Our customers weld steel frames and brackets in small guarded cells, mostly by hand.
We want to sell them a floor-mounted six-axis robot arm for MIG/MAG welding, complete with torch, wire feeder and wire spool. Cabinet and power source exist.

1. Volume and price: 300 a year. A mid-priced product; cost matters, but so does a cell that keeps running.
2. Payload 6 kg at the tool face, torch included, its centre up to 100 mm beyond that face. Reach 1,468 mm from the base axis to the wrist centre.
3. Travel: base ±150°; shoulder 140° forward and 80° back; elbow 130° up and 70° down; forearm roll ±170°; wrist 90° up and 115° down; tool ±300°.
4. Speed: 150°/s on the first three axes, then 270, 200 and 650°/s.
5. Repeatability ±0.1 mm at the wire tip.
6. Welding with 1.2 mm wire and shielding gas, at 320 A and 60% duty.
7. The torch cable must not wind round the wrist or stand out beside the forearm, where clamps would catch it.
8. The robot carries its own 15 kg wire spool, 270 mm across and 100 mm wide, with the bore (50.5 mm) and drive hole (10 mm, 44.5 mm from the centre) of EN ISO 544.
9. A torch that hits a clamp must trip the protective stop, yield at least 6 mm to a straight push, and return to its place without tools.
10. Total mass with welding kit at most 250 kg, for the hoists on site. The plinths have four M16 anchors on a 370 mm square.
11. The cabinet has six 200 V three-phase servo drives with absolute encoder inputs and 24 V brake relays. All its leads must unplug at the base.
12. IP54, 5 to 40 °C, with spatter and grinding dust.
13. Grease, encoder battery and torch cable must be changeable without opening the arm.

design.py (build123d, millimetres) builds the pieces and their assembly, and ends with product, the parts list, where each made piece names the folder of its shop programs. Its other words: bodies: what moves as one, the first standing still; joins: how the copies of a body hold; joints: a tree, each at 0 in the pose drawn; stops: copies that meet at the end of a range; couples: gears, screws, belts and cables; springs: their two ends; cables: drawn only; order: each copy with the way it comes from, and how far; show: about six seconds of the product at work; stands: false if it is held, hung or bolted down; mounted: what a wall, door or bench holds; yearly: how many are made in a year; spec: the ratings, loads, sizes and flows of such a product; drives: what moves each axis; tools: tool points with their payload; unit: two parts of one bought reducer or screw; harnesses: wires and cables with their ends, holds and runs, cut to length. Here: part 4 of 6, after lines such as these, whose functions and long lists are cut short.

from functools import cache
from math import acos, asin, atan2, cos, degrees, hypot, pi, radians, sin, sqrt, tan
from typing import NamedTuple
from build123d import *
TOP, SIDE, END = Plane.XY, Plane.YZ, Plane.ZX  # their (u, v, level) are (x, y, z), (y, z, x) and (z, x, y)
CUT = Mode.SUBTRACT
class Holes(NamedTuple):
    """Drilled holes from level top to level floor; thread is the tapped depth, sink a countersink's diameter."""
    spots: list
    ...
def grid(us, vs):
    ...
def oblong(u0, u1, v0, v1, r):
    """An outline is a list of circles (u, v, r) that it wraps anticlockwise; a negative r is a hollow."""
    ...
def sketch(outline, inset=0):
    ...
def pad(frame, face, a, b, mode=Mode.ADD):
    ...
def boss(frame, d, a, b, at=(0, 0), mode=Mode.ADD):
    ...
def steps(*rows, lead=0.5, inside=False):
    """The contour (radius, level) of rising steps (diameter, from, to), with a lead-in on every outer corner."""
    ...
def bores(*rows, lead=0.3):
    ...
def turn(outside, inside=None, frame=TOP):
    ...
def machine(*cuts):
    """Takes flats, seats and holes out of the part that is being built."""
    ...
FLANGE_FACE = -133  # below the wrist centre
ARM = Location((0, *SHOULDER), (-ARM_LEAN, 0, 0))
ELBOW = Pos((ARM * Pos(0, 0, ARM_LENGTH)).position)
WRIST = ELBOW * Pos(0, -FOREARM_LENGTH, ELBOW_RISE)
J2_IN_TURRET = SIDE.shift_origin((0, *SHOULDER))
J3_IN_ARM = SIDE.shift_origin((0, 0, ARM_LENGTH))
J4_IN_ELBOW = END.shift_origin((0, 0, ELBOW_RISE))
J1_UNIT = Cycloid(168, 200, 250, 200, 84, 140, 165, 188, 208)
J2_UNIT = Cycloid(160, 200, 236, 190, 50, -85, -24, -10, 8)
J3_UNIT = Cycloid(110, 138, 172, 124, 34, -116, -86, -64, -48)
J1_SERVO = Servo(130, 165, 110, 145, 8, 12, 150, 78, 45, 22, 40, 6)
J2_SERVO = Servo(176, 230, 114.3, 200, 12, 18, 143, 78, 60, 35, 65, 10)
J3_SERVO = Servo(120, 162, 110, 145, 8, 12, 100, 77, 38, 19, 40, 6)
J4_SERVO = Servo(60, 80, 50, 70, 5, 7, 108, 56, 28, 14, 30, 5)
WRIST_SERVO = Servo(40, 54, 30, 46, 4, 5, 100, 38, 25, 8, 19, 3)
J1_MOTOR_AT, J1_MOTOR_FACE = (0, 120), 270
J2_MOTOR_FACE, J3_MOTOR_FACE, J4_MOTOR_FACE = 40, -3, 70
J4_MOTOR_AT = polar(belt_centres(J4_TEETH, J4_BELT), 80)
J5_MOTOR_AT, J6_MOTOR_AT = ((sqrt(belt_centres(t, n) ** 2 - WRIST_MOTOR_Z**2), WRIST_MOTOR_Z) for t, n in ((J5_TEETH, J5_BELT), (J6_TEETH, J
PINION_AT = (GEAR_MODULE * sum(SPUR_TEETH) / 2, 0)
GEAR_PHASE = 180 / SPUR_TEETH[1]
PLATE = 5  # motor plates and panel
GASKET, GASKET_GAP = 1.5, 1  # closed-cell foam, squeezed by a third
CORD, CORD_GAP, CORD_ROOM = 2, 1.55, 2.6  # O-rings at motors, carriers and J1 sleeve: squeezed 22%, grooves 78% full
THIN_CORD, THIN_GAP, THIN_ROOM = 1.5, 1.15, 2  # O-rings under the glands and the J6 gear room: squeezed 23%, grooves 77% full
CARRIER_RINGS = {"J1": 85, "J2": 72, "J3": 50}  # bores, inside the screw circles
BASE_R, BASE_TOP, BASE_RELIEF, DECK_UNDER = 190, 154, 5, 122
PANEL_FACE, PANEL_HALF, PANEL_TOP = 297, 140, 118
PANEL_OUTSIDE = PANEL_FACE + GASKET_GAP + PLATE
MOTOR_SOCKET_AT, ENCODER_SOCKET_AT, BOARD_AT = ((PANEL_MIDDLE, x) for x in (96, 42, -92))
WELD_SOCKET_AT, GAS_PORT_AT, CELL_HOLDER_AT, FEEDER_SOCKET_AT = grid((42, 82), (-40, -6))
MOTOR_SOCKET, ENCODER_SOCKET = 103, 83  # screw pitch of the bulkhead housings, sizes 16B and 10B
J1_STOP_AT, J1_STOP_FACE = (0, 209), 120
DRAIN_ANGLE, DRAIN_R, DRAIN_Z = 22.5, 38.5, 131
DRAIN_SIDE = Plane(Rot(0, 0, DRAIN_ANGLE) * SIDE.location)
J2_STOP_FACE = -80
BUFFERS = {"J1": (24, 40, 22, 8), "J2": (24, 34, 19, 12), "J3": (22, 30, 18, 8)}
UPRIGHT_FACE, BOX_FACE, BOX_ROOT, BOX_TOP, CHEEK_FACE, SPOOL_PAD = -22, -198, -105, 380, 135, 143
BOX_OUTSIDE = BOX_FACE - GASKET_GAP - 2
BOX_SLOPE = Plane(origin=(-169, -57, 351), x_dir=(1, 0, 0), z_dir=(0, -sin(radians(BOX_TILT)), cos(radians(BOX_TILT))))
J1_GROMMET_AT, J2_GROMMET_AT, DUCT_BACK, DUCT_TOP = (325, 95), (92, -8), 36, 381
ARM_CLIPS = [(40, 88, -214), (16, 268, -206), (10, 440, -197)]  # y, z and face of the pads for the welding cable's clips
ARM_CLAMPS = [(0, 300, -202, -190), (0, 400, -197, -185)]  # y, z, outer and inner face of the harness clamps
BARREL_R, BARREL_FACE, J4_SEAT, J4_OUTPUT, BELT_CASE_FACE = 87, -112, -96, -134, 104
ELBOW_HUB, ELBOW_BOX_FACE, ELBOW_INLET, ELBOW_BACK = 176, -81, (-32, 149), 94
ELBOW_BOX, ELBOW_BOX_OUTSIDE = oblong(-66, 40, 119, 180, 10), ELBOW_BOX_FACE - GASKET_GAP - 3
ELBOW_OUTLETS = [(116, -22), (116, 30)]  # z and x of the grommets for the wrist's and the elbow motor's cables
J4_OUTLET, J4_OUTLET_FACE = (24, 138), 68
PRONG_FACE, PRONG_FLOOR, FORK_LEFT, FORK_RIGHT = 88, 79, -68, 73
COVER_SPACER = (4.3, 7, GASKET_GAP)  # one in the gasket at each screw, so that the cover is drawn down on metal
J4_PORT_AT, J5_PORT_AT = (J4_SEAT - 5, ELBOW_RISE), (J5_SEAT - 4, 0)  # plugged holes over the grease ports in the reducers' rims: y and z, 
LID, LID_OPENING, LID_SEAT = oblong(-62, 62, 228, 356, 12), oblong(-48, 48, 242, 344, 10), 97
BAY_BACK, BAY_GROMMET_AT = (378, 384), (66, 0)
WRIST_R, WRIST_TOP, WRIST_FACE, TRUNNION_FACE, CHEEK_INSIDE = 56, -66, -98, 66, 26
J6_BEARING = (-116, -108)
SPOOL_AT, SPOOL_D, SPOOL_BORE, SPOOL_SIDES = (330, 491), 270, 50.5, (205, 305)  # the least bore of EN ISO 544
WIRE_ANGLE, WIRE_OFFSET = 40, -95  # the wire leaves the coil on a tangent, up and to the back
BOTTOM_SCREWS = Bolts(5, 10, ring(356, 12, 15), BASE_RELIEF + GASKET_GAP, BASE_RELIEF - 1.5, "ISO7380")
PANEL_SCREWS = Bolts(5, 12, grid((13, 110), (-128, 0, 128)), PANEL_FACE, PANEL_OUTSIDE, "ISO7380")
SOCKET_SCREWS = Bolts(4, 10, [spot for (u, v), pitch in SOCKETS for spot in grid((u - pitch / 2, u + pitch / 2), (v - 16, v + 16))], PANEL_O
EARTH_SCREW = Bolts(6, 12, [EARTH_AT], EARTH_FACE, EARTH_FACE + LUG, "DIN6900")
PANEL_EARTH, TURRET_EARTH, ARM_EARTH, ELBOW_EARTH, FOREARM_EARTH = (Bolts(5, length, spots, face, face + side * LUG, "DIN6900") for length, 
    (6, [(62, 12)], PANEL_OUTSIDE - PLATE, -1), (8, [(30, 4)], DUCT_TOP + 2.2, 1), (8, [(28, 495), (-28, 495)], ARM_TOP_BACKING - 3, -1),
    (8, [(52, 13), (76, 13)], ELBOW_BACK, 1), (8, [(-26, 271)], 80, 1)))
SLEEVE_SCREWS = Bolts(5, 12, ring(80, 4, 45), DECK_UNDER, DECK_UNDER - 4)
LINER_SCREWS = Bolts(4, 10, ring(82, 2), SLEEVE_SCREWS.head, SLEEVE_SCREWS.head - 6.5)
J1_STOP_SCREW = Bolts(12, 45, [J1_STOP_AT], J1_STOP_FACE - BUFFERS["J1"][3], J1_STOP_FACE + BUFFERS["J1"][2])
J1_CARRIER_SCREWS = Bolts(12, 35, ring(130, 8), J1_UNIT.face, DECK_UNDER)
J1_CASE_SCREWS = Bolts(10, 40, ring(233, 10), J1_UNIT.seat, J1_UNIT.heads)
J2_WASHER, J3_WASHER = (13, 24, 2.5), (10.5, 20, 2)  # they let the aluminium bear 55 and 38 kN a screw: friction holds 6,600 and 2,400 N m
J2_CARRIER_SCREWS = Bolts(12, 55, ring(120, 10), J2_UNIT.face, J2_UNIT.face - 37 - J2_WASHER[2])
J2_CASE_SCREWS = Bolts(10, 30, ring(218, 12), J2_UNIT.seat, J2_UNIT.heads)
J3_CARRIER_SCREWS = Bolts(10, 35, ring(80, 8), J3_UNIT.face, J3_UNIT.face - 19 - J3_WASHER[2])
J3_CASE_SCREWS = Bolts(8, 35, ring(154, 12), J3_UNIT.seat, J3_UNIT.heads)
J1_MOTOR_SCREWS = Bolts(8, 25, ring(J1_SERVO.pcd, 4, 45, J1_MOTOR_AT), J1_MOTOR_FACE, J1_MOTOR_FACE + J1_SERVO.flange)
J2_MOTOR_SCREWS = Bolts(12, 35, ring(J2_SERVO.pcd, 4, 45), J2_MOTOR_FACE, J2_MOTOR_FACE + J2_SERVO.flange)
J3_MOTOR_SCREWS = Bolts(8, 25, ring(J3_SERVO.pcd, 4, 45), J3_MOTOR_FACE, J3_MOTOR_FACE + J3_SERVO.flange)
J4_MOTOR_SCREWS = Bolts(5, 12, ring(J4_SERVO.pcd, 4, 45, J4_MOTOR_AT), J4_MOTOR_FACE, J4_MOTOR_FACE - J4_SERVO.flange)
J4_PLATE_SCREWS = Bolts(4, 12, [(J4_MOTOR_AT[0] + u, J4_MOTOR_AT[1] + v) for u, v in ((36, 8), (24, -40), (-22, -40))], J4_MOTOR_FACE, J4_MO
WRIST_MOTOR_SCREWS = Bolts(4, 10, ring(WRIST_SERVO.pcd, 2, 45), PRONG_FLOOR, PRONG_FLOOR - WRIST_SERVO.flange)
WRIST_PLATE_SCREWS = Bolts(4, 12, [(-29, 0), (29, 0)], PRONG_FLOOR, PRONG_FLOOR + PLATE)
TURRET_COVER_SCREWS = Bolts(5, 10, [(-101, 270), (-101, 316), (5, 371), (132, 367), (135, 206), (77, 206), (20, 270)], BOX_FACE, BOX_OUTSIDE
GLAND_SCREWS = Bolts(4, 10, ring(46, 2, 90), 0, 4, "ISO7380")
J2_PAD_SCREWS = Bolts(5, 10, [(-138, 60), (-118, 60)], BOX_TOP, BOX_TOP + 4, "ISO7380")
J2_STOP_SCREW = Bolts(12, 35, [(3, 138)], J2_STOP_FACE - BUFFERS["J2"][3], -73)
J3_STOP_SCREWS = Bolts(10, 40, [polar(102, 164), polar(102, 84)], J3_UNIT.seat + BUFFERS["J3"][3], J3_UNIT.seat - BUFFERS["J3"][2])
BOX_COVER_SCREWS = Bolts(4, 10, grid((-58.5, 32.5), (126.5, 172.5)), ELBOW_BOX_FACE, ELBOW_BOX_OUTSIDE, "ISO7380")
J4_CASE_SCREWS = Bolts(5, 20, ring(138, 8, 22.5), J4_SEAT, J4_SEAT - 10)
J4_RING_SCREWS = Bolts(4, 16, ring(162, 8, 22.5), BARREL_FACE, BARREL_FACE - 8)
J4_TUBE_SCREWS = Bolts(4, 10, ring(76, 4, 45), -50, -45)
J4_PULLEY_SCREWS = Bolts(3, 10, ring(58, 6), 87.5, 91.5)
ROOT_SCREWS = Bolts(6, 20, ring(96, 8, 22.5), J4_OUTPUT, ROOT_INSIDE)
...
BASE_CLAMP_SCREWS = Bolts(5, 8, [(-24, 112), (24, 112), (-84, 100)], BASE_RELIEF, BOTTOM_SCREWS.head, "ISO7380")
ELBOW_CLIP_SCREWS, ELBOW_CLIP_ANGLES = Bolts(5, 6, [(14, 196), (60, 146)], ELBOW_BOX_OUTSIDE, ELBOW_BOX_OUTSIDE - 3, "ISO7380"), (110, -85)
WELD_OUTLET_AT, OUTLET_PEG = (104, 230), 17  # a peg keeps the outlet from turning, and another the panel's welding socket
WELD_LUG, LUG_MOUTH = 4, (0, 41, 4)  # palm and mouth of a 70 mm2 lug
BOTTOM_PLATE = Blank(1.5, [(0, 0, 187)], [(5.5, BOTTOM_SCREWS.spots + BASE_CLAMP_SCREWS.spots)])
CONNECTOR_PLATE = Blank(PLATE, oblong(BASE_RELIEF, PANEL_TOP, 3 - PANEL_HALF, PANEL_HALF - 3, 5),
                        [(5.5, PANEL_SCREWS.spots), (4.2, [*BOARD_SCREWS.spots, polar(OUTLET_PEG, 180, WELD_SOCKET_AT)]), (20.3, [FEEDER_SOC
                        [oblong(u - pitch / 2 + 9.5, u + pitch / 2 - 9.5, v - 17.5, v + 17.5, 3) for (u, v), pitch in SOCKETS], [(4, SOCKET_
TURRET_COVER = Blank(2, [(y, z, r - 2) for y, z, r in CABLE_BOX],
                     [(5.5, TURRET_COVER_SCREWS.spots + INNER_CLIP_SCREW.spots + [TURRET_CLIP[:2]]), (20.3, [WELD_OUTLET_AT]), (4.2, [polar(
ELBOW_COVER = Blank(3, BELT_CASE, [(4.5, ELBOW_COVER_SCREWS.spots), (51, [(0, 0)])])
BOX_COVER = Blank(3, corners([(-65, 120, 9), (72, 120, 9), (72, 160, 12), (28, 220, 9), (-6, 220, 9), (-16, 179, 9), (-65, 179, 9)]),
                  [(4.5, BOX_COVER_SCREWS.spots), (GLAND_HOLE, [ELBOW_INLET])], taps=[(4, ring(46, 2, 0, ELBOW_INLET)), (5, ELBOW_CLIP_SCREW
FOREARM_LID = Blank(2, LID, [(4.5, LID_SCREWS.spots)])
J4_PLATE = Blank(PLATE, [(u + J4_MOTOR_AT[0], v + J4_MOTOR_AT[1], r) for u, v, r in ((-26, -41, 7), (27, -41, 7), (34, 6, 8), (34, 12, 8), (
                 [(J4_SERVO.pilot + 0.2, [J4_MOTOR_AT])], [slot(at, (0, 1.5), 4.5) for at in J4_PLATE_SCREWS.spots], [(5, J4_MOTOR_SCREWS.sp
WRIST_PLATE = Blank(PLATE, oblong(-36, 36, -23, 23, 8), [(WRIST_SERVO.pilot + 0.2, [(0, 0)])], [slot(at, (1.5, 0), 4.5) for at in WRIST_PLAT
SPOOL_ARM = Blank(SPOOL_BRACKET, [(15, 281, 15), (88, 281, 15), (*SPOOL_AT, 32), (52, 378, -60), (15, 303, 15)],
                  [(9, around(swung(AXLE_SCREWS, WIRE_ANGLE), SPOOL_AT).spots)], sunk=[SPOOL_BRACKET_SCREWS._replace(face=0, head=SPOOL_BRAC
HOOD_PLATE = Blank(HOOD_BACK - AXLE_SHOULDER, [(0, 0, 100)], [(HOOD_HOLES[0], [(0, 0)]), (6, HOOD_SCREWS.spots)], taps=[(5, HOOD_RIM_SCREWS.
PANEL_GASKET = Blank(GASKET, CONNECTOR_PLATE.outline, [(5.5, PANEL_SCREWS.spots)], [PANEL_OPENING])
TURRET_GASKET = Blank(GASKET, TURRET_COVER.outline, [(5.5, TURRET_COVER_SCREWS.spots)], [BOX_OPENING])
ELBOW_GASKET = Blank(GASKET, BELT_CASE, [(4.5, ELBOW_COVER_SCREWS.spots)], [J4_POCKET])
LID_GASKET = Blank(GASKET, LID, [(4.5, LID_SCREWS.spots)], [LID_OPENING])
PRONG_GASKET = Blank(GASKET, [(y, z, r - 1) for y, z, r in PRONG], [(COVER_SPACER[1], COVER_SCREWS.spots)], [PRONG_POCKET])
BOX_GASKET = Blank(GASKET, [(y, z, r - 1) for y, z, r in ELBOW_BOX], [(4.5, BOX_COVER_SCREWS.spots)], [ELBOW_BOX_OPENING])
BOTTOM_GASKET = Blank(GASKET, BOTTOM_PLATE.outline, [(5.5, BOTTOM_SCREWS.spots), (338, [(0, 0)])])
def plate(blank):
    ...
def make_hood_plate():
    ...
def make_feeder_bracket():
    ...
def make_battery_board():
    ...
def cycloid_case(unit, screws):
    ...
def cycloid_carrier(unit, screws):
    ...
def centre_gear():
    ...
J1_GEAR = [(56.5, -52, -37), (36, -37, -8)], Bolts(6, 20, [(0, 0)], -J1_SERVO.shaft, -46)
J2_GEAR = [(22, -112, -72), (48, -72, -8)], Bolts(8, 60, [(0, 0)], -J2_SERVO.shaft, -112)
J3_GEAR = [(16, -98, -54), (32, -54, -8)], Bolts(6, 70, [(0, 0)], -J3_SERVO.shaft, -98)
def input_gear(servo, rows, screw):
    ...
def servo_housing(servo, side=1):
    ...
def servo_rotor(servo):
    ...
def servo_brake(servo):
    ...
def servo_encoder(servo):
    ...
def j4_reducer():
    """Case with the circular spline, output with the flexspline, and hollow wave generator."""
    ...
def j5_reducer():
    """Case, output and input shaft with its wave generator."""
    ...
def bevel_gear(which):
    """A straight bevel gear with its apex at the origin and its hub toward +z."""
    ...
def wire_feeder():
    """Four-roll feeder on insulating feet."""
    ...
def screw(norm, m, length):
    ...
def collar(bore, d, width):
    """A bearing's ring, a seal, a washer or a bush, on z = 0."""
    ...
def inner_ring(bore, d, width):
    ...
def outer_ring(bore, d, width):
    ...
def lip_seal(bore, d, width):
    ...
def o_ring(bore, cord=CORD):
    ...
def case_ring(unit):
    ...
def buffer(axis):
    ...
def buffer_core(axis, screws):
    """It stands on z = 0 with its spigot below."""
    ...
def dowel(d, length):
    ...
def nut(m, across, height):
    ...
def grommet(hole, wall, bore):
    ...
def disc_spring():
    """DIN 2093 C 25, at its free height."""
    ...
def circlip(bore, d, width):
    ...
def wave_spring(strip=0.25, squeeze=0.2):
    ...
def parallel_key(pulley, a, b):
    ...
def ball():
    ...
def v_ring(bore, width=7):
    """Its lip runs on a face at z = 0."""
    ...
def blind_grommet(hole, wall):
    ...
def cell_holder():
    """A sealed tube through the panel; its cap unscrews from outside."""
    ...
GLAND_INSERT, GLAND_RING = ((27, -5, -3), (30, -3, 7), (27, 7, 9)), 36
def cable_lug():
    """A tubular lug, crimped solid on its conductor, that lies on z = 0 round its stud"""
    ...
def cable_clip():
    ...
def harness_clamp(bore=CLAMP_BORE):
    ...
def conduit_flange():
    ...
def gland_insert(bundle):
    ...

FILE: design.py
def multipole_socket(pitch):
    """Bulkhead housing with its insert and two locking levers; the panel's face is z = 0."""
    end = pitch / 2
    insert = sketch(oblong(10.5 - end, end - 10.5, -17, 17, 3))
    with BuildPart() as part:
        pad(TOP, sketch(oblong(-end - 5, end + 5, -21.5, 21.5, 4)), 0, 5)
        pad(TOP, sketch(oblong(5 - end, end - 5, -21, 21, 5)), 5, 28)
        pad(TOP, insert, -14, 0)
        pad(TOP, insert, 16, 28, CUT)
        for u in (20 - end, end - 20):
            boss(END, 9, -25, 25, (11, u))
        machine(Holes(grid((-end, end), (-16, 16)), 4.5, 5, -1), Holes(grid(range(-24, 25, 8), (-12.5, -7.5, -2.5, 2.5, 7.5, 12.5)), 2.5, 16, 10, flat=True))
    return part.part


def bulkhead(m, head, high, tail, bore):
    """A round panel fitting: its head on z = 0, its thread and tail toward -z."""
    with BuildPart() as part:
        turn(steps((tail[0], -tail[1], -14), (m, -14, 0), (head, 0, 5), (head - 6, 5, high)))
        boss(TOP, bore, 4, high, mode=CUT)
    return part.part


def weld_socket():
    with BuildPart() as part:
        add(bulkhead(20, 42, 20, (17, 24), 13))
        boss(TOP, 4, 0.5 - PLATE, 1, (-OUTLET_PEG, 0))
    return part.part


WELD_ELBOW = Plane(origin=(-27, 0, 27), z_dir=(-0.85, 0, 0.53))


def weld_outlet():
    with BuildPart() as part:
        turn([*steps((8, -30, -14), (20, -14, 0), (44, 0, 6))[:-1], (19, 8), (21, 22), (14, 34), (6, 38)])
        boss(TOP, 4, -1.9, 1, (OUTLET_PEG, 0))
        boss(WELD_ELBOW, 22, -26, 0)
    return part.part


def spool():
    a, b = SPOOL_SIDES
    return turned((steps((SPOOL_D, a, a + 5), (130, a + 5, b - 5), (SPOOL_D, b - 5, b), lead=1), bores((SPOOL_BORE, a, b))), Holes(DRIVE_PIN.spots, 10, a, a + 20))


def stop_pad():
    with BuildPart() as part:
        pad(TOP, sketch(oblong(-149, -107, 44, 76, 4)), 0, 10)
        machine(Holes(J2_PAD_SCREWS.spots, 10, 10, 4, flat=True), Holes(J2_PAD_SCREWS.spots, 5.5, 4, -1))
    return part.part


# ---------------------------------------------------------------- places

FLIP = Rot(180, 0, 0)
ACROSS, ALONG = SIDE.location, END.location
J2, J3, J4, J5 = J2_IN_TURRET.location, ELBOW * ACROSS, ELBOW * J4_IN_ELBOW.location, WRIST * ACROSS
PANEL = ALONG * Pos(0, 0, PANEL_OUTSIDE)
SPOOL = ACROSS * Pos(SPOOL_AT) * Rot(0, 0, WIRE_ANGLE)
BRAKE_STACK = [SPOOL * Pos(0, 0, BRAKE_FACE + (k + 0.5) * BRAKE_DISC_FITTED) * Rot(180 * (k % 2), 0, 0) * Pos(0, 0, -BRAKE_DISC_FREE / 2) for k in range(BRAKE_DISCS)]
CONDUIT = SPOOL * Pos(CONDUIT_TAB, WIRE_OFFSET, COIL_MIDDLE) * Rot(0, 90, 0)
J1_MOTOR = Pos(*J1_MOTOR_AT, J1_MOTOR_FACE)
J2_MOTOR = J2 * Pos(0, 0, J2_MOTOR_FACE)
J3_MOTOR = J3 * Pos(0, 0, J3_MOTOR_FACE)
J4_MOTOR = J4 * Pos(*J4_MOTOR_AT, J4_MOTOR_FACE) * Rot(0, 180, 0)
J5_MOTOR = J5 * Pos(*J5_MOTOR_AT, -PRONG_FLOOR) * Rot(0, 0, 90)
J6_MOTOR = J5 * Pos(*J6_MOTOR_AT, PRONG_FLOOR) * Rot(0, 0, 90) * FLIP
PINION = WRIST * Pos(PINION_AT)
GEAR = WRIST * Rot(0, 0, GEAR_PHASE)
J6_INPUT = J5 * Rot(0, 0, -90)
SWIVEL = WRIST * Pos(0, 0, SOCKET_THREAD[2])
NECK = WRIST * Rot(0, 0, 90)
TORCH = WRIST * NECK_END
BEVELS = PINION * ACROSS * Rot(0, 0, -90), PINION * FLIP
ELBOW_GLAND = J3 * Pos(*ELBOW_INLET, ELBOW_BOX_OUTSIDE) * FLIP * Rot(0, 0, 90)
WELD_OUTLET = ACROSS * Pos(*WELD_OUTLET_AT, BOX_OUTSIDE) * FLIP
OUTLET_LUG = WELD_OUTLET * Pos(0, 0, -14) * FLIP * Rot(0, 0, 12)
OUTER_CLIP = ACROSS * Pos(TURRET_CLIP) * Rot(0, 180, -100)  # it points forward, so that the lead rolls round the front of J2 in one wide bow
CLIPS = [ARM * ACROSS * Pos(clip) * FLIP for clip in ARM_CLIPS]
ELBOW_CLIPS = [J3 * Pos(*spot, ELBOW_BOX_OUTSIDE) * Rot(0, 0, angle) * FLIP for spot, angle in zip(ELBOW_CLIP_SCREWS.spots, ELBOW_CLIP_ANGLES)]
BASE_CLAMP, SMALL_CLAMP, LEAD_CLAMP = (Pos(*spot, BASE_RELIEF) for spot in BASE_CLAMP_SCREWS.spots)
COVER_CLAMP = ACROSS * Pos(*INNER_CLIP_SCREW.spots[0], INNER_CLIP_SCREW.face) * Rot(0, 0, 55)
CLAMPS = [BASE_CLAMP] + [ARM * ACROSS * Pos(y, z, inner) for y, z, _, inner in ARM_CLAMPS]
LARGE_GROMMETS = [ALONG * Pos(*J1_GROMMET_AT, DUCT_BACK), Pos(*J2_GROMMET_AT, DUCT_TOP)] + [ELBOW * ALONG * Pos(*spot, ELBOW_BACK) for spot in ELBOW_OUTLETS]
SMALL_GROMMET, BAY_GROMMET = J3 * Pos(*J4_OUTLET, J4_OUTLET_FACE), WRIST * ALONG * Pos(*BAY_GROMMET_AT, BAY_BACK[0]) * FLIP
GREASE_PLUGS = ([Pos(*spot, TURRET_CUTS["plugs"].top + 2) for spot in J1_PLUGS] + [ALONG * Pos(*J2_PLUG, TURRET_CUTS["J2 plug"].top - 1)]
                + [ARM * ARM_CUTS[name].frame.location * Pos(0, 0, ARM_CUTS[name].top) * FLIP for name in ("low plug", "top plug")] + [ELBOW * ALONG * Pos(*J3_PLUG, ELBOW_CUTS["plug"].top - 2)])
WRIST_PORTS = [WRIST * cut.frame.location * Pos(*cut.spots[0], cut.top - 0.5) for cut in (WRIST_CUTS["gear port"], WRIST_CUTS["bevel port"])]
REDUCER_PLUGS = [J3 * Pos(*J4_PORT_AT, BARREL_R - 0.5), J3 * Pos(*J4_PORT_AT, 0.5 - BARREL_R) * FLIP, WRIST * Pos(*J5_PORT_AT, 46.3), WRIST * Pos(*J5_PORT_AT, -46.3) * FLIP]
PULLEYS = {
    "J4 motor pulley": (J4_PULLEYS[0], J4_MOTOR * Pos(0, 0, J4_MOTOR_FACE - J4_BELT_PLANE) * FLIP),
    "J4 pulley": (J4_PULLEYS[1], J4 * Pos(0, 0, J4_BELT_PLANE + PULLEY_WIDTH) * FLIP),
    "J5 motor pulley": (J5_PULLEYS[0], J5_MOTOR * Pos(0, 0, PRONG_FLOOR - WRIST_BELT_PLANE) * FLIP),
    "J5 pulley": (J5_PULLEYS[1], J5 * Pos(0, 0, -WRIST_BELT_PLANE - PULLEY_WIDTH)),
    "J6 motor pulley": (J6_PULLEYS[0], J6_MOTOR * Pos(0, 0, PRONG_FLOOR - WRIST_BELT_PLANE) * FLIP),
    "J6 pulley": (J6_PULLEYS[1], J6_INPUT * Pos(0, 0, WRIST_BELT_PLANE + PULLEY_WIDTH) * FLIP),
}
HERE = Location()
SQUEEZED = Pos(0, 0, (GASKET_GAP - GASKET) / 2)
RINGS = {  # bore, and the place of its middle
    "J1 sleeve ring": (62, Pos(0, 0, SLEEVE_RING)),
    "J1 carrier ring": (CARRIER_RINGS["J1"], Pos(0, 0, J1_UNIT.face - CORD_GAP / 2)),
    "J2 carrier ring": (CARRIER_RINGS["J2"], J2 * Pos(0, 0, J2_UNIT.face - CORD_GAP / 2)),
    "J3 carrier ring": (CARRIER_RINGS["J3"], J3 * Pos(0, 0, J3_UNIT.face - CORD_GAP / 2)),
    **{f"{axis} motor ring": (round(servo.pilot), place * Pos(0, 0, -CORD_GAP / 2)) for axis, servo, place in (("J1", J1_SERVO, J1_MOTOR), ("J2", J2_SERVO, J2_MOTOR), ("J3", J3_SERVO, J3_MOTOR))},
}
SCREWS = {  # pattern, its frame, and the body that it moves with
    "Bottom screw": (BOTTOM_SCREWS, HERE, "base"),
    "Base clamp screw": (BASE_CLAMP_SCREWS, HERE, "base"),
    "Panel screw": (PANEL_SCREWS, ALONG, "base"),
    "Socket screw": (SOCKET_SCREWS, ALONG, "base"),
    "Earth stud": (EARTH_SCREW, ALONG, "base"),
    "Panel earth stud": (PANEL_EARTH, ALONG, "base"),
    "Board screw": (BOARD_SCREWS, ALONG, "base"),
    "Sleeve screw": (SLEEVE_SCREWS, HERE, "base"),
    "Liner screw": (LINER_SCREWS, HERE, "base"),
    "J1 stop screw": (J1_STOP_SCREW, HERE, "base"),
    "J1 carrier screw": (J1_CARRIER_SCREWS, HERE, "base"),
    "J1 case screw": (J1_CASE_SCREWS, HERE, "turret"),
    "J1 motor screw": (J1_MOTOR_SCREWS, HERE, "turret"),
    "J1 gear screw": (J1_GEAR[1], J1_MOTOR, "J1 rotor"),
    "J2 case screw": (J2_CASE_SCREWS, J2, "turret"),
    "J2 motor screw": (J2_MOTOR_SCREWS, J2, "turret"),
    "J2 gear screw": (J2_GEAR[1], J2_MOTOR, "J2 rotor"),
    "J2 pad screw": (J2_PAD_SCREWS, HERE, "turret"),
    "Turret cover screw": (TURRET_COVER_SCREWS, ACROSS, "turret"),
    "Turret gland screw": (GLAND_SCREWS, BOX_SLOPE.location, "turret"),
    "Turret clip screw": (clip_screw(*TURRET_CLIP), ACROSS, "turret"),
    "Inner clip screw": (INNER_CLIP_SCREW, ACROSS, "turret"),
    "Spool bracket screw": (SPOOL_BRACKET_SCREWS, ACROSS, "turret"),
    "Axle screw": (AXLE_SCREWS, SPOOL, "turret"),
    "Hood screw": (HOOD_SCREWS, SPOOL, "turret"),
    "Hood rim screw": (HOOD_RIM_SCREWS, SPOOL, "turret"),
    "Drive pin": (DRIVE_PIN, SPOOL, "spool"),
    "Turret earth stud": (TURRET_EARTH, HERE, "turret"),
    "Arm earth stud": (ARM_EARTH, ARM * ACROSS, "lower arm"),
    "Elbow earth stud": (ELBOW_EARTH, ELBOW * ALONG, "elbow"),
    "Forearm earth stud": (FOREARM_EARTH, WRIST, "forearm"),
    "J2 carrier screw": (J2_CARRIER_SCREWS, ARM * ACROSS, "lower arm"),
    "J2 stop screw": (J2_STOP_SCREW, ARM * ACROSS, "lower arm"),
    "J3 carrier screw": (J3_CARRIER_SCREWS, ARM * J3_IN_ARM.location, "lower arm"),
    "J3 case screw": (J3_CASE_SCREWS, J3, "elbow"),
    "J3 motor screw": (J3_MOTOR_SCREWS, J3, "elbow"),
    "J3 gear screw": (J3_GEAR[1], J3_MOTOR, "J3 rotor"),
    "J3 stop screw": (J3_STOP_SCREWS, J3, "elbow"),
    "J4 case screw": (J4_CASE_SCREWS, J4, "elbow"),
    "J4 ring screw": (J4_RING_SCREWS, J4, "elbow"),
    "J4 motor screw": (J4_MOTOR_SCREWS, J4, "elbow"),
    "J4 plate screw": (J4_PLATE_SCREWS, J4, "elbow"),
    "J4 tube screw": (J4_TUBE_SCREWS, J4, "J4 input"),
    "J4 pulley screw": (J4_PULLEY_SCREWS, J4, "J4 input"),
    "Box cover screw": (BOX_COVER_SCREWS, J3, "elbow"),
    "Elbow cover screw": (ELBOW_COVER_SCREWS, J4, "elbow"),
    "Elbow gland screw": (GLAND_SCREWS, ELBOW_GLAND, "elbow"),
    "Elbow clip screw": (ELBOW_CLIP_SCREWS, J3, "elbow"),
    "Feeder bracket screw": (FEEDER_BRACKET_SCREWS, ELBOW * ALONG, "elbow"),
    "Feeder screw": (FEEDER_SCREWS, ELBOW, "elbow"),
    "Root screw": (ROOT_SCREWS, J4, "forearm"),
    "Lid screw": (LID_SCREWS, WRIST, "forearm"),
    "Left cover screw": (other_side(COVER_SCREWS), J5, "forearm"),
    "Right cover screw": (COVER_SCREWS, J5, "forearm"),
    "J5 motor screw": (other_side(around(WRIST_MOTOR_SCREWS, J5_MOTOR_AT)), J5, "forearm"),
    "J5 plate screw": (other_side(around(WRIST_PLATE_SCREWS, J5_MOTOR_AT)), J5, "forearm"),
    "J6 motor screw": (around(WRIST_MOTOR_SCREWS, J6_MOTOR_AT), J5, "forearm"),
    "J6 plate screw": (around(WRIST_PLATE_SCREWS, J6_MOTOR_AT), J5, "forearm"),
    "J5 case screw": (J5_CASE_SCREWS, J5, "forearm"),
    "J5 retainer screw": (J5_RETAINER_SCREWS, J5, "forearm"),
    "J5 output screw": (J5_OUTPUT_SCREWS, J5, "wrist"),
    "Trunnion screw": (TRUNNION_SCREWS, J5, "wrist"),
    "J6 housing screw": (J6_HOUSING_SCREWS, WRIST, "wrist"),
    "J6 gear screw": (J6_GEAR_SCREWS, GEAR, "flange"),
    "Mount screw": (MOUNT_SCREWS, WRIST, "flange"),
    "Seat ring screw": (SEAT_RING_SCREWS, WRIST, "flange"),
    "Neck screw": (NECK_SCREW, NECK * ACROSS, "torch"),
}
SET_SCREW = {3: 3, 4: 8}  # length by thread
SMALL_BEARING, SHAFT_BEARING, TUBE_BEARING, SUPPORT_BEARING, ROLLER_BEARING = (8, 19, 6), (10, 22, 6), (65, 85, 10), (30, 42, 7), (60, 76, 8)


def screws(name):
    bolts, frame, _ = SCREWS[name]
    return [frame * place * screw(bolts.norm, bolts.m, bolts.length) for place in bolts.places()]


def washers(name, size):
    bolts, frame, _ = SCREWS[name]
    return [frame * place * Pos(0, 0, -size[2]) * collar(*size) for place in bolts.places()]


def bevel_pin(which):
    d, length, level = BEVEL_PINS[which]
    return BEVELS[which] * Pos(-length / 2, 0, level) * Rot(0, 90, 0) * collar(0.6 * d, d + 0.04, length)


def set_screw(frame, level, flat, m, length):
    return frame * Pos(flat + length, 0, level) * Rot(0, 90, 0) * screw("ISO4026", m, length)


def pulley(name):
    return PULLEYS[name][1] * make_pulley(PULLEYS[name][0])


def pulley_screw(name):
    size, frame = PULLEYS[name]
    return set_screw(frame, PULLEY_SCREW, size.key_top, size.m, SET_SCREW[size.m])


if __name__ == "__main__":
    j4_case, j4_output, j4_wave = j4_reducer()
    j5_case, j5_output, j5_wave = j5_reducer()
    power_pin, signal_rings, cable_swivel = torch_swivel()
    wrist_plate, prong_gasket, j3_core = plate(WRIST_PLATE), plate(PRONG_GASKET), buffer_core("J3", J3_STOP_SCREWS)
    rings = {name: place * o_ring(bore) for name, (bore, place) in RINGS.items()}
    assembly = Compound(children=[
        HERE * make_base(),  # Base-1
        HERE * make_j1_sleeve(),  # J1 sleeve-1
        HERE * make_j1_liner(),  # J1 liner-1
        HERE * make_j1_guide(),  # J1 guide-1
        Pos(0, 0, BOTTOM_SCREWS.head) * plate(BOTTOM_PLATE),  # Bottom plate-1
        Pos(0, 0, BASE_RELIEF) * SQUEEZED * plate(BOTTOM_GASKET),  # Bottom gasket-1
        Pos(*J1_STOP_AT, J1_STOP_FACE) * buffer("J1"),  # J1 buffer-1
        Pos(*J1_STOP_AT, J1_STOP_FACE) * buffer_core("J1", J1_STOP_SCREW),  # J1 buffer core-1
        rings["J1 sleeve ring"],  # J1 sleeve ring-1
        rings["J1 carrier ring"],  # J1 carrier ring-1
        rings["J2 carrier ring"],  # J2 carrier ring-1
        rings["J3 carrier ring"],  # J3 carrier ring-1
        rings["J1 motor ring"],  # J1 motor ring-1
        rings["J2 motor ring"],  # J2 motor ring-1
        rings["J3 motor ring"],  # J3 motor ring-1
        ALONG * Pos(0, 0, PANEL_FACE) * SQUEEZED * plate(PANEL_GASKET),  # Panel gasket-1
        ACROSS * Pos(0, 0, BOX_FACE - GASKET_GAP) * SQUEEZED * plate(TURRET_GASKET),  # Turret gasket-1
        J4 * Pos(0, 0, BELT_CASE_FACE) * SQUEEZED * plate(ELBOW_GASKET),  # Elbow gasket-1
        J3 * Pos(0, 0, ELBOW_BOX_FACE - GASKET_GAP) * SQUEEZED * plate(BOX_GASKET),  # Box gasket-1
        WRIST * Pos(0, 0, LID_SEAT) * SQUEEZED * plate(LID_GASKET),  # Lid gasket-1
        *[J5 * Pos(0, 0, x) * SQUEEZED * prong_gasket for x in (-PRONG_FACE - GASKET_GAP, PRONG_FACE)],  # Prong gasket
        *[J5 * Pos(*spot, x) * collar(*COVER_SPACER) for x in (-PRONG_FACE - GASKET_GAP, PRONG_FACE) for spot in COVER_SCREWS.spots],  # Cover spacer
        PANEL * Pos(0, 0, -PLATE) * plate(CONNECTOR_PLATE),  # Connector plate-1
        PANEL * Pos(MOTOR_SOCKET_AT) * multipole_socket(MOTOR_SOCKET),  # Motor socket-1
        PANEL * Pos(ENCODER_SOCKET_AT) * multipole_socket(ENCODER_SOCKET),  # Encoder socket-1
        PANEL * Pos(CELL_HOLDER_AT) * cell_holder(),  # Cell holder-1
        PANEL * Pos(FEEDER_SOCKET_AT) * bulkhead(20, 28, 22, (16, 18), 17),  # Feeder socket-1
        PANEL * Pos(WELD_SOCKET_AT) * weld_socket(),  # Welding socket-1
        PANEL * Pos(GAS_PORT_AT) * turned((steps((12, -22, -14), (16, -14, 0), (24, 0, 5), (16, 5, 20)), plain(6, -22, 20))),  # Gas port-1
        *[PANEL * Pos(*spot, -PLATE - 5) * nut(20, 26, 5) for spot in (FEEDER_SOCKET_AT, WELD_SOCKET_AT, CELL_HOLDER_AT)],  # Socket nut
        PANEL * Pos(*GAS_PORT_AT, -PLATE - 5) * nut(16, 22, 5),  # Port nut-1
        *[PANEL * Pos(spot) * FLIP * collar(3, 4.2, STANDOFF) for spot in BOARD_SCREWS.spots],  # Standoff
        PANEL * Pos(*BOARD_AT, -STANDOFF) * FLIP * make_battery_board(),  # Battery board-1
        HERE * cycloid_carrier(J1_UNIT, J1_CARRIER_SCREWS),  # J1 reducer carrier-1
        HERE * cycloid_case(J1_UNIT, J1_CASE_SCREWS),  # J1 reducer case-1
        HERE * centre_gear(),  # J1 centre gear-1
        Pos(0, 0, CENTRE_BEARING_Z) * inner_ring(*CENTRE_BEARING),  # Centre bearing inner-1
        Pos(0, 0, CENTRE_BEARING_Z) * outer_ring(*CENTRE_BEARING),  # Centre bearing outer-1
        Pos(0, 0, J1_UNIT.seat + 6) * o_ring(*case_ring(J1_UNIT)),  # J1 O-ring-1
        Pos(0, 0, TURRET_CUTS["seal seat"].floor) * FLIP * lip_seal(65, 85, 10),  # J1 lip seal-1
        HERE * make_turret(),  # Turret-1
        J1_MOTOR * servo_housing(J1_SERVO),  # J1 motor-1
        J1_MOTOR * servo_rotor(J1_SERVO),  # J1 rotor-1
        J1_MOTOR * servo_brake(J1_SERVO),  # J1 brake-1
        J1_MOTOR * servo_encoder(J1_SERVO),  # J1 encoder-1
        J1_MOTOR * input_gear(J1_SERVO, *J1_GEAR),  # J1 input gear-1
        ACROSS * Pos(0, 0, BOX_OUTSIDE) * plate(TURRET_COVER),  # Turret cover-1
        WELD_OUTLET * weld_outlet(),  # Welding outlet-1
        WELD_OUTLET * Pos(0, 0, -7) * nut(20, 26, 5),  # Socket nut-4
        OUTLET_LUG * cable_lug(),  # Outlet lug-1
        OUTLET_LUG * Pos(0, 0, WELD_LUG) * collar(8.4, 16, 1.6),  # Outlet washer-1
        OUTLET_LUG * Pos(0, 0, WELD_LUG + 1.6) * nut(8, 13, 6.8),  # Outlet nut-1
        OUTER_CLIP * Pos(0, 0, -6.7) * nut(5, 8, 4.7),  # Clip nut-1
        Pos(0, 0, BOX_TOP) * stop_pad(),  # J2 stop pad-1
        *[place * conduit_flange() for place in (BOX_SLOPE.location, ELBOW_GLAND)],  # Conduit flange
        *[place * Pos(0, 0, THIN_GAP / 2) * o_ring(GLAND_RING, THIN_CORD) for place in (BOX_SLOPE.location, ELBOW_GLAND)],  # Gland ring
        BOX_SLOPE.location * gland_insert(23),  # Turret gland insert-1
        ELBOW_GLAND * gland_insert(20),  # Elbow gland insert-1
        *[place * cable_clip() for place in (*CLIPS, *ELBOW_CLIPS)],  # Cable clip
        OUTER_CLIP * cable_clip(),  # Turret clip-1
        *[place * Pos(0, 0, 3) * screw("ISO7380", 5, 10) for place in CLIPS],  # Arm clip screw

        *[place * harness_clamp() for place in CLAMPS],  # Harness clamp
        SMALL_CLAMP * harness_clamp(20),  # Small harness clamp-1
        *[place * harness_clamp(21) for place in (LEAD_CLAMP, COVER_CLAMP)],  # Lead clamp
        *[place * Pos(0, 0, -11) * FLIP * screw("ISO7380", 5, 16) for place in CLAMPS[1:]],  # Arm clamp screw
        *[place * grommet(25, 5, 15) for place in LARGE_GROMMETS],  # Large grommet
        SMALL_GROMMET * grommet(20, 6, 12),  # Small grommet-1
        BAY_GROMMET * grommet(25, 6, 15),  # Bay grommet-1
        *[place * screw("ISO4026", 10, 10) for place in GREASE_PLUGS],  # Grease plug
        DRAIN_SIDE.location * Pos(0, DRAIN_Z, BASE_CUTS["drain"].top - 1) * screw("ISO4026", 12, 12),  # Drain plug-1
        *[place * screw("ISO4026", 6, 6) for place in WRIST_PORTS],  # Wrist grease plug
        *[place * screw("ISO4026", 6, 6) for place in REDUCER_PLUGS],  # Reducer grease plug
        *[WRIST * ALONG * Pos(*spot, BAY_BACK[0]) * FLIP * blind_grommet(KEY_HOLE, BAY_BACK[1] - BAY_BACK[0]) for spot in KEY_HOLES],  # Blind grommet
        J2 * cycloid_case(J2_UNIT, J2_CASE_SCREWS),  # J2 reducer case-1
        ARM * ACROSS * cycloid_carrier(J2_UNIT, J2_CARRIER_SCREWS),  # J2 reducer carrier-1
        J2 * Pos(0, 0, J2_UNIT.seat + 6) * o_ring(*case_ring(J2_UNIT)),  # J2 O-ring-1
        J2_MOTOR * servo_housing(J2_SERVO),  # J2 motor-1
        J2_MOTOR * servo_rotor(J2_SERVO),  # J2 rotor-1
        J2_MOTOR * servo_brake(J2_SERVO),  # J2 brake-1
        J2_MOTOR * servo_encoder(J2_SERVO),  # J2 encoder-1
        J2_MOTOR * input_gear(J2_SERVO, *J2_GEAR),  # J2 input gear-1
        ARM * make_lower_arm(),  # Lower arm-1
        ARM * ACROSS * Pos(*J2_STOP_SCREW.spots[0], J2_STOP_FACE) * buffer("J2"),  # J2 buffer-1
        ARM * ACROSS * Pos(*J2_STOP_SCREW.spots[0], J2_STOP_FACE) * buffer_core("J2", J2_STOP_SCREW),  # J2 buffer core-1
        *washers("J2 carrier screw", J2_WASHER),  # J2 washer
        *washers("J3 carrier screw", J3_WASHER),  # J3 washer
        J3 * cycloid_case(J3_UNIT, J3_CASE_SCREWS),  # J3 reducer case-1
        ARM * J3_IN_ARM.location * cycloid_carrier(J3_UNIT, J3_CARRIER_SCREWS),  # J3 reducer carrier-1
        J3 * Pos(0, 0, J3_UNIT.seat + 6) * o_ring(*case_ring(J3_UNIT)),  # J3 O-ring-1
        J3_MOTOR * servo_housing(J3_SERVO),  # J3 motor-1
        J3_MOTOR * servo_rotor(J3_SERVO),  # J3 rotor-1
        J3_MOTOR * servo_brake(J3_SERVO),  # J3 brake-1
        J3_MOTOR * servo_encoder(J3_SERVO),  # J3 encoder-1
        J3_MOTOR * input_gear(J3_SERVO, *J3_GEAR),  # J3 input gear-1
        *[J3 * Pos(*spot, J3_UNIT.seat) * FLIP * buffer("J3") for spot in J3_STOP_SCREWS.spots],  # J3 buffer
        *[J3 * Pos(*spot, J3_UNIT.seat) * FLIP * j3_core for spot in J3_STOP_SCREWS.spots],  # J3 buffer core
        ELBOW * make_elbow_housing(),  # Elbow housing-1
        J4 * j4_case,  # J4 reducer case-1
        J4 * j4_output,  # J4 flexspline-1
        J4 * j4_wave,  # J4 wave generator-1
        J4 * make_j4_drive_tube(),  # J4 drive tube-1
        J4 * Pos(0, 0, J4_MOTOR_FACE - 10) * inner_ring(*TUBE_BEARING),  # Tube bearing inner-1
        J4 * Pos(0, 0, J4_MOTOR_FACE - 10) * outer_ring(*TUBE_BEARING),  # Tube bearing outer-1
        J4 * make_j4_sleeve(),  # J4 sleeve-1
        J4 * make_j4_seal_ring(),  # J4 seal ring-1
        J4 * Pos(0, 0, -121) * lip_seal(120, 140, 8),  # J4 lip seal-1
        J4 * Pos(0, 0, J4_MOTOR_FACE) * plate(J4_PLATE),  # J4 motor plate-1
        J4_MOTOR * servo_housing(J4_SERVO),  # J4 motor-1
        J4_MOTOR * servo_rotor(J4_SERVO),  # J4 rotor-1
        J4_MOTOR * servo_brake(J4_SERVO),  # J4 brake-1
        J4_MOTOR * servo_encoder(J4_SERVO),  # J4 encoder-1
        pulley("J4 motor pulley"),  # J4 motor pulley-1
        pulley_screw("J4 motor pulley"),  # J4 motor pulley screw-1
        pulley("J4 pulley"),  # J4 pulley-1
        J4 * Pos(0, 0, J4_BELT_PLANE) * make_belt(J4_PULLEYS, J4_MOTOR_AT),  # J4 belt-1
        J4 * Pos(0, 0, BELT_CASE_FACE + GASKET_GAP) * plate(ELBOW_COVER),  # Elbow cover-1
        J4 * Pos(0, 0, BELT_CASE_FACE + GASKET_GAP) * v_ring(49),  # Sleeve seal-1
        J3 * Pos(0, 0, ELBOW_BOX_OUTSIDE) * plate(BOX_COVER),  # Box cover-1
        ELBOW * make_feeder_bracket(),  # Feeder bracket-1
        ELBOW * wire_feeder(),  # Wire feeder-1
        WRIST * make_forearm(),  # Forearm-1
        WRIST * Pos(0, 0, LID_SEAT + GASKET_GAP) * plate(FOREARM_LID),  # Forearm lid-1
        J5 * Pos(0, 0, -GASKET_GAP) * make_left_prong_cover(),  # Left prong cover-1
        J5 * Pos(0, 0, GASKET_GAP) * make_right_prong_cover(),  # Right prong cover-1
        J5 * Pos(*J5_MOTOR_AT, -PRONG_FLOOR - PLATE) * wrist_plate,  # Wrist motor plate-1
        J5_MOTOR * servo_housing(WRIST_SERVO, -1),  # J5 motor-1
        J5_MOTOR * servo_rotor(WRIST_SERVO),  # J5 rotor-1
        J5_MOTOR * servo_brake(WRIST_SERVO),  # J5 brake-1
        J5_MOTOR * servo_encoder(WRIST_SERVO),  # J5 encoder-1
        pulley("J5 motor pulley"),  # J5 motor pulley-1
        pulley_screw("J5 motor pulley"),  # J5 motor pulley screw-1
        pulley("J5 pulley"),  # J5 pulley-1
        pulley_screw("J5 pulley"),  # J5 pulley screw-1
        J5 * Pos(0, 0, -WRIST_BELT_PLANE - PULLEY_WIDTH) * make_belt(J5_PULLEYS, J5_MOTOR_AT),  # J5 belt-1
        J5 * j5_case,  # J5 reducer case-1
        J5 * j5_output,  # J5 flexspline-1
        J5 * j5_wave,  # J5 wave generator-1
        J5 * Pos(*J6_MOTOR_AT, PRONG_FLOOR) * wrist_plate,  # Wrist motor plate-2
        J6_MOTOR * servo_housing(WRIST_SERVO),  # J6 motor-1
        J6_MOTOR * servo_rotor(WRIST_SERVO),  # J6 rotor-1
        J6_MOTOR * servo_brake(WRIST_SERVO),  # J6 brake-1
        J6_MOTOR * servo_encoder(WRIST_SERVO),  # J6 encoder-1
        pulley("J6 motor pulley"),  # J6 motor pulley-1
        pulley_screw("J6 motor pulley"),  # J6 motor pulley screw-1
        pulley("J6 pulley"),  # J6 pulley-1
        pulley_screw("J6 pulley"),  # J6 pulley screw-1
        J5 * Pos(0, 0, WRIST_BELT_PLANE) * make_belt(J6_PULLEYS, J6_MOTOR_AT),  # J6 belt-1
        J5 * make_j5_retainer(),  # J5 retainer-1
        J5 * Pos(0, 0, 72) * inner_ring(*SUPPORT_BEARING),  # Support bearing inner-1
        J5 * Pos(0, 0, 72) * outer_ring(*SUPPORT_BEARING),  # Support bearing outer-1
        WRIST * make_wrist_body(),  # Wrist body-1
        J5 * Pos(0, 0, CHEEK_INSIDE) * dowel(38, 4),  # Bore cap-1
        J5 * make_trunnion(),  # Trunnion-1
        J5 * Pos(0, 0, TRUNNION_FACE - TRUNNION_RING_GAP / 2) * o_ring(*TRUNNION_RING),  # Trunnion ring-1
        J5 * Pos(0, 0, SHAFT_BEARINGS[1]) * FLIP * lip_seal(*SHAFT_SEAL),  # J6 shaft seal-1
        J6_INPUT * make_j6_input_shaft(),  # J6 input shaft-1
        J6_INPUT * parallel_key(J6_PULLEYS[1], *J6_KEY[1:]),  # J6 key-1
        *[J5 * Pos(0, 0, x) * inner_ring(*SHAFT_BEARING) for x in SHAFT_BEARINGS],  # Shaft bearing inner
        *[J5 * Pos(0, 0, x) * outer_ring(*SHAFT_BEARING) for x in SHAFT_BEARINGS],  # Shaft bearing outer
        J5 * Pos(0, 0, TRUNNION_GROOVE[1]) * circlip(TRUNNION_GROOVE[0] - 5, TRUNNION_GROOVE[0], 1),  # Circlip-1
        BEVELS[0] * bevel_gear(0),  # Bevel pinion-1
        BEVELS[1] * bevel_gear(1),  # Bevel wheel-1
        bevel_pin(0),  # Bevel pinion pin-1
        bevel_pin(1),  # Bevel wheel pin-1
        PINION * make_j6_pinion(),  # J6 pinion-1
        *[PINION * Pos(0, 0, z) * inner_ring(*SMALL_BEARING) for z in PINION_BEARINGS[::-1]],  # Pinion bearing inner
        *[PINION * Pos(0, 0, z) * outer_ring(*SMALL_BEARING) for z in PINION_BEARINGS[::-1]],  # Pinion bearing outer
        PINION * Pos(0, 0, PINION_SEATS[0]) * collar(*PINION_SHIM),  # Pinion shim-1
        PINION * Pos(0, 0, PINION_SEATS[1] - WAVE_SPRING[2]) * wave_spring(),  # Wave spring-1
        WRIST * Pos(0, 0, J6_SEAL_BACK) * FLIP * lip_seal(62, 72, 7),  # J6 lip seal-1
        WRIST * make_j6_guide(),  # J6 guide-1
        WRIST * make_j6_housing(),  # J6 housing-1
        WRIST * Pos(0, 0, WRIST_FACE - THIN_GAP / 2) * j6_housing_ring(),  # J6 housing ring-1
        WRIST * Pos(*J6_DOWEL_AT, WRIST_FACE - 4) * dowel(4, 10),  # Dowel-1
        WRIST * Pos(0, 0, J6_BEARING[0]) * inner_ring(*ROLLER_BEARING),  # Roller bearing inner-1
        WRIST * Pos(0, 0, J6_BEARING[0]) * outer_ring(*ROLLER_BEARING),  # Roller bearing outer-1
        WRIST * make_j6_retainer(),  # J6 retainer-1
        GEAR * make_j6_gear(),  # J6 gear-1
        GEAR * make_j6_split_gear(),  # J6 split gear-1
        *[GEAR * Rot(0, 0, a) * Pos(GEAR_SPRING_R, GEAR_SPRING.fitted / 2, GEAR_FACE[1]) * Rot(90, 0, 0) * make_spring(GEAR_SPRING) for a in GEAR_SPRING_ANGLES],  # Gear spring
        GEAR * Pos(0, 0, GEAR_GROOVE[1]) * circlip(GEAR_GROOVE[0], GEAR_GROOVE[0] + 11, 2),  # Gear circlip-1
        WRIST * make_tool_flange(),  # Tool flange-1
        WRIST * Pos(*FLANGE_DOWEL_AT, FLANGE_FACE - 4) * dowel(4, 10),  # Dowel-2
        WRIST * make_torch_mount(),  # Torch mount-1
        WRIST * make_seat_ring(),  # Seat ring-1
        WRIST * make_tilt_plate(),  # Tilt plate-1
        *[WRIST * Pos(*spot, BALL_Z) * ball() for spot in BALLS],  # Seat ball
        *[WRIST * Pos(*spot, SPRING_FOOT) * make_spring(MOUNT_SPRING) for spot in MOUNT_SPRINGS],  # Mount spring
        *[WRIST * Pos(spot) * crash_switch() for spot in SWITCHES],  # Crash switch
        *[WRIST * Pos(*spot, MOUNT_FLOOR) * nut(5, 8, 2.7) for spot in SWITCHES],  # Switch nut
        WRIST * Pos(0, 0, SOCKET_FACE) * collar(46, 55, MOUNT_SEAT - SOCKET_FACE),  # Mount wiper-1
        WRIST * make_socket_bush(),  # Socket bush-1
        WRIST * Pos(*TORCH_PIN_AT, SOCKET_FACE - 4) * dowel(*TORCH_PIN),  # Torch pin-1
        WRIST * make_socket_washer(),  # Socket washer-1
        WRIST * Pos(0, 0, MOUNT_FLOOR + 3) * collar(*NUT_SPRING),  # Torch nut washer-1
        WRIST * Pos(0, 0, MOUNT_FLOOR + 3 + NUT_SPRING[2]) * nut(30, 36, 7),  # Torch nut-1
        SWIVEL * power_pin,  # Power pin-1
        SWIVEL * signal_rings,  # Signal rings-1
        SWIVEL * cable_swivel,  # Cable swivel-1
        SWIVEL * torch_plug(),  # Torch plug-1
        NECK * make_neck_socket(),  # Neck socket-1
        NECK * make_torch_shell(),  # Torch shell-1
        NECK * make_neck_collar(),  # Neck collar-1
        NECK * ACROSS * Pos(0, NECK_PIN_Z, 4.7) * dowel(*NECK_PIN),  # Neck pin-1
        NECK * ACROSS * Pos(*NECK_SCREW.spots[0], NECK_SCREW.head + NECK_SCREW.m) * dowel(SHELL_CUTS["key way"].d, 8),  # Shell plug-1
        set_screw(NECK, NECK_SCREW_Z, 15, 6, 8),  # Shell screw-1
        WRIST * make_torch_neck(),  # Torch neck-1
        WRIST * neck_sleeve(),  # Neck sleeve-1
        WRIST * neck_liner(),  # Neck liner-1
        WRIST * Pos(0, 0, sum(SOCKET_GROOVE[1:]) / 2) * o_ring(15.5, 1.5),  # Neck ring-1
        TORCH * make_tip_holder(),  # Tip holder-1
        TORCH * make_contact_tip(),  # Contact tip-1
        TORCH * gas_diffuser(),  # Gas diffuser-1
        TORCH * make_neck_insulator(),  # Neck insulator-1
        TORCH * turned(NOZZLE_BUSH),  # Nozzle bush-1
        TORCH * make_nozzle(),  # Nozzle-1
        ACROSS * Pos(0, 0, SPOOL_PAD) * plate(SPOOL_ARM),  # Spool bracket-1
        SPOOL * make_spool_axle(),  # Spool axle-1
        SPOOL * make_spool_hood(),  # Spool hood-1
        *[CONDUIT * place * make_conduit_bush() for place in (HERE, Pos(0, 0, -HOOD_PLATE.thickness) * FLIP)],  # Conduit bush
        CONDUIT * Pos(0, 0, BUSH_FLANGE) * turned((steps((16, -19, 0), (22, 0, 24), (17, 24, 45)), [(6.5, -19), *plain(4, -9, 45)])),  # Conduit coupling-1
        CONDUIT * Pos(0, 0, -HOOD_PLATE.thickness - BUSH_FLANGE - 5) * nut(16, 22, 5),  # Port nut-2
        SPOOL * make_spool_hub(),  # Spool hub-1
        SPOOL * make_hood_plate(),  # Hood plate-1
        *[place * disc_spring() for place in BRAKE_STACK],  # Brake spring
        SPOOL * Pos(0, 0, BRAKE_TOP) * collar(*BRAKE_WASHER),  # Brake washer-1
        SPOOL * Pos(0, 0, BRAKE_TOP + BRAKE_WASHER[2]) * nut(12, 18, 14.4),  # Brake nut-1
        SPOOL * make_hub_nut(),  # Hub nut-1
        SPOOL * spool(),  # Spool-1
        SPOOL * Pos(0, 0, SPOOL_SIDES[0] + 5) * collar(130, 210, 90),  # Wire coil-1
        *screws("Bottom screw"),  # Bottom screw
        *screws("Base clamp screw"),  # Base clamp screw
        *screws("Panel screw"),  # Panel screw
        *screws("Socket screw"),  # Socket screw
        *screws("Earth stud"),  # Earth stud
        *screws("Panel earth stud"),  # Panel earth stud
        *screws("Board screw"),  # Board screw
        *screws("Sleeve screw"),  # Sleeve screw
        *screws("Liner screw"),  # Liner screw
        *screws("J1 stop screw"),  # J1 stop screw
        *screws("J1 carrier screw"),  # J1 carrier screw
        *screws("J1 case screw"),  # J1 case screw
        *screws("J1 motor screw"),  # J1 motor screw
        *screws("J1 gear screw"),  # J1 gear screw
        *screws("J2 case screw"),  # J2 case screw
        *screws("J2 motor screw"),  # J2 motor screw
        *screws("J2 gear screw"),  # J2 gear screw
        *screws("J2 pad screw"),  # J2 pad screw
        *screws("Turret cover screw"),  # Turret cover screw
        *screws("Turret gland screw"),  # Turret gland screw
        *screws("Turret clip screw"),  # Turret clip screw
        *screws("Inner clip screw"),  # Inner clip screw
        *screws("Spool bracket screw"),  # Spool bracket screw
        *screws("Axle screw"),  # Axle screw
        *screws("Hood screw"),  # Hood screw
        *screws("Hood rim screw"),  # Hood rim screw
        *screws("Drive pin"),  # Drive pin
        *screws("Turret earth stud"),  # Turret earth stud
        *screws("Arm earth stud"),  # Arm earth stud
        *screws("Elbow earth stud"),  # Elbow earth stud
        *screws("Forearm earth stud"),  # Forearm earth stud
        *screws("J2 carrier screw"),  # J2 carrier screw
        *screws("J2 stop screw"),  # J2 stop screw
        *screws("J3 carrier screw"),  # J3 carrier screw
        *screws("J3 case screw"),  # J3 case screw
        *screws("J3 motor screw"),  # J3 motor screw
        *screws("J3 gear screw"),  # J3 gear screw
        *screws("J3 stop screw"),  # J3 stop screw
        *screws("J4 case screw"),  # J4 case screw
        *screws("J4 ring screw"),  # J4 ring screw
        *screws("J4 motor screw"),  # J4 motor screw
        *screws("J4 plate screw"),  # J4 plate screw
        *screws("J4 tube screw"),  # J4 tube screw
        *screws("J4 pulley screw"),  # J4 pulley screw
        *screws("Box cover screw"),  # Box cover screw
        *screws("Elbow cover screw"),  # Elbow cover screw
        *screws("Elbow gland screw"),  # Elbow gland screw
        *screws("Elbow clip screw"),  # Elbow clip screw
        *screws("Feeder bracket screw"),  # Feeder bracket screw
        *screws("Feeder screw"),  # Feeder screw
        *screws("Root screw"),  # Root screw
        *screws("Lid screw"),  # Lid screw
        *screws("Left cover screw"),  # Left cover screw
        *screws("Right cover screw"),  # Right cover screw
        *screws("J5 motor screw"),  # J5 motor screw
        *screws("J5 plate screw"),  # J5 plate screw
        *screws("J6 motor screw"),  # J6 motor screw
        *screws("J6 plate screw"),  # J6 plate screw
        *screws("J5 case screw"),  # J5 case screw
        *screws("J5 retainer screw"),  # J5 retainer screw
        *screws("J5 output screw"),  # J5 output screw
        *screws("Trunnion screw"),  # Trunnion screw
        *screws("J6 housing screw"),  # J6 housing screw
        *screws("J6 gear screw"),  # J6 gear screw
        *screws("Mount screw"),  # Mount screw
        *screws("Seat ring screw"),  # Seat ring screw
        *screws("Neck screw"),  # Neck screw
    ])


# ---------------------------------------------------------------- pieces

ORANGE, BLACK, GREY = "#f4691f paint", "#2b2b2d paint", "#a2a2a4 paint"
IRON, CAST_ALUMINIUM, ALUMINIUM, SHEET_ALUMINIUM = "ductile iron", "aluminium A356", "aluminium 6061-T6", "aluminium 5052-H32"
STEEL, SHAFT_STEEL, GEAR_STEEL, BRASS, ACETAL, PHENOLIC = "mild steel S235", "steel C45", "alloy steel 42CrMo4", "brass C360", "acetal (POM)", "phenolic laminate"
BRACKET_STEEL = "structural steel S355"


def thread(male, d, pitch, start, end):
    return {"male": male, "d": d, "pitch": pitch, "from": [0, 0, start], "to": [0, 0, end]}


def made(material, finish, *names, **words):
    return {name: {"folder": name.lower().replace(" ", "_"), "material": material, "finish": finish, **words} for name in names}


def bought(what, finish, grams, material="steel", **words):
    return {"bought": what, "finish": finish, "material": material, "grams": grams, **words}


def motor_pieces(axis, rating, grams, threads=()):
    what = f"{axis} AC servo motor 200 V {rating}, with shaft seal, 24 V brake and absolute encoder"
    return {f"{axis} motor": bought(what, BLACK, round(0.62 * grams)), f"{axis} rotor": bought(what, "steel", round(0.24 * grams), threads=threads),
            f"{axis} brake": bought(what, "zinc steel", round(0.12 * grams)), f"{axis} encoder": bought(what, "green plastic", round(0.02 * grams), "PBT-GF30")}


def bearing_pieces(name, what, grams):
    return {f"{name} inner": bought(what, "steel", round(0.35 * grams)), f"{name} outer": bought(what, "steel", round(0.65 * grams))}


def cycloid_pieces(axis, what, grams, carrier_screws):
    return {f"{axis} reducer case": bought(what, "blackened steel", grams[0]), f"{axis} reducer carrier": bought(what, "blackened steel", grams[1], threads=carrier_screws.threads()),
            f"{axis} input gear": bought(what, "steel", grams[2])}


def buffer_pieces(axis, finish, tyre, core):
    what = "polyurethane buffer {1} x {2} on a steel core".format(*BUFFERS[axis])
    return {f"{axis} buffer": bought(what, finish, tyre, "TPU"), f"{axis} buffer core": bought(what, "blackened steel", core)}


J1_REDUCER = "hollow two-stage cycloidal reducer 121:1 with centre gear and pinion, 980 N m"
J4_REDUCER = "hollow strain wave reducer 50:1 with crossed roller bearing, 99 N m, with plugged filling and drain ports M4 in its rim"
J5_REDUCER = "strain wave reducer size 17, 80:1, with input shaft and crossed roller bearing, 22 N m, with plugged filling and drain ports M4 in its rim"
TORCH_SWIVEL = "endless rotary torch coupling 400 A, M16 x 1.5, with gas and wire way and two signal rings"
GLAND = "split flanged cable gland IP65 with a multi-hole sealing insert"
PIECES = {
    **made(IRON, BLACK, "Base"),
    **made(IRON, ORANGE, "Turret"),
    # The aluminium castings are solution treated and aged to T6 before they are machined
    **made(CAST_ALUMINIUM, ORANGE, "Lower arm", "Elbow housing", "Forearm", "Left prong cover", "Right prong cover", "Wrist body"),
    **made(STEEL, BLACK, "Bottom plate", "Connector plate", "Spool bracket"),
    **made(STEEL, ORANGE, "Turret cover", "Box cover"),
    **made(STEEL, "zinc steel", "J4 motor plate", "Wrist motor plate"),
    **made(BRACKET_STEEL, "zinc steel", "Feeder bracket"),
    **made(SHEET_ALUMINIUM, "aluminium", "Hood plate"),
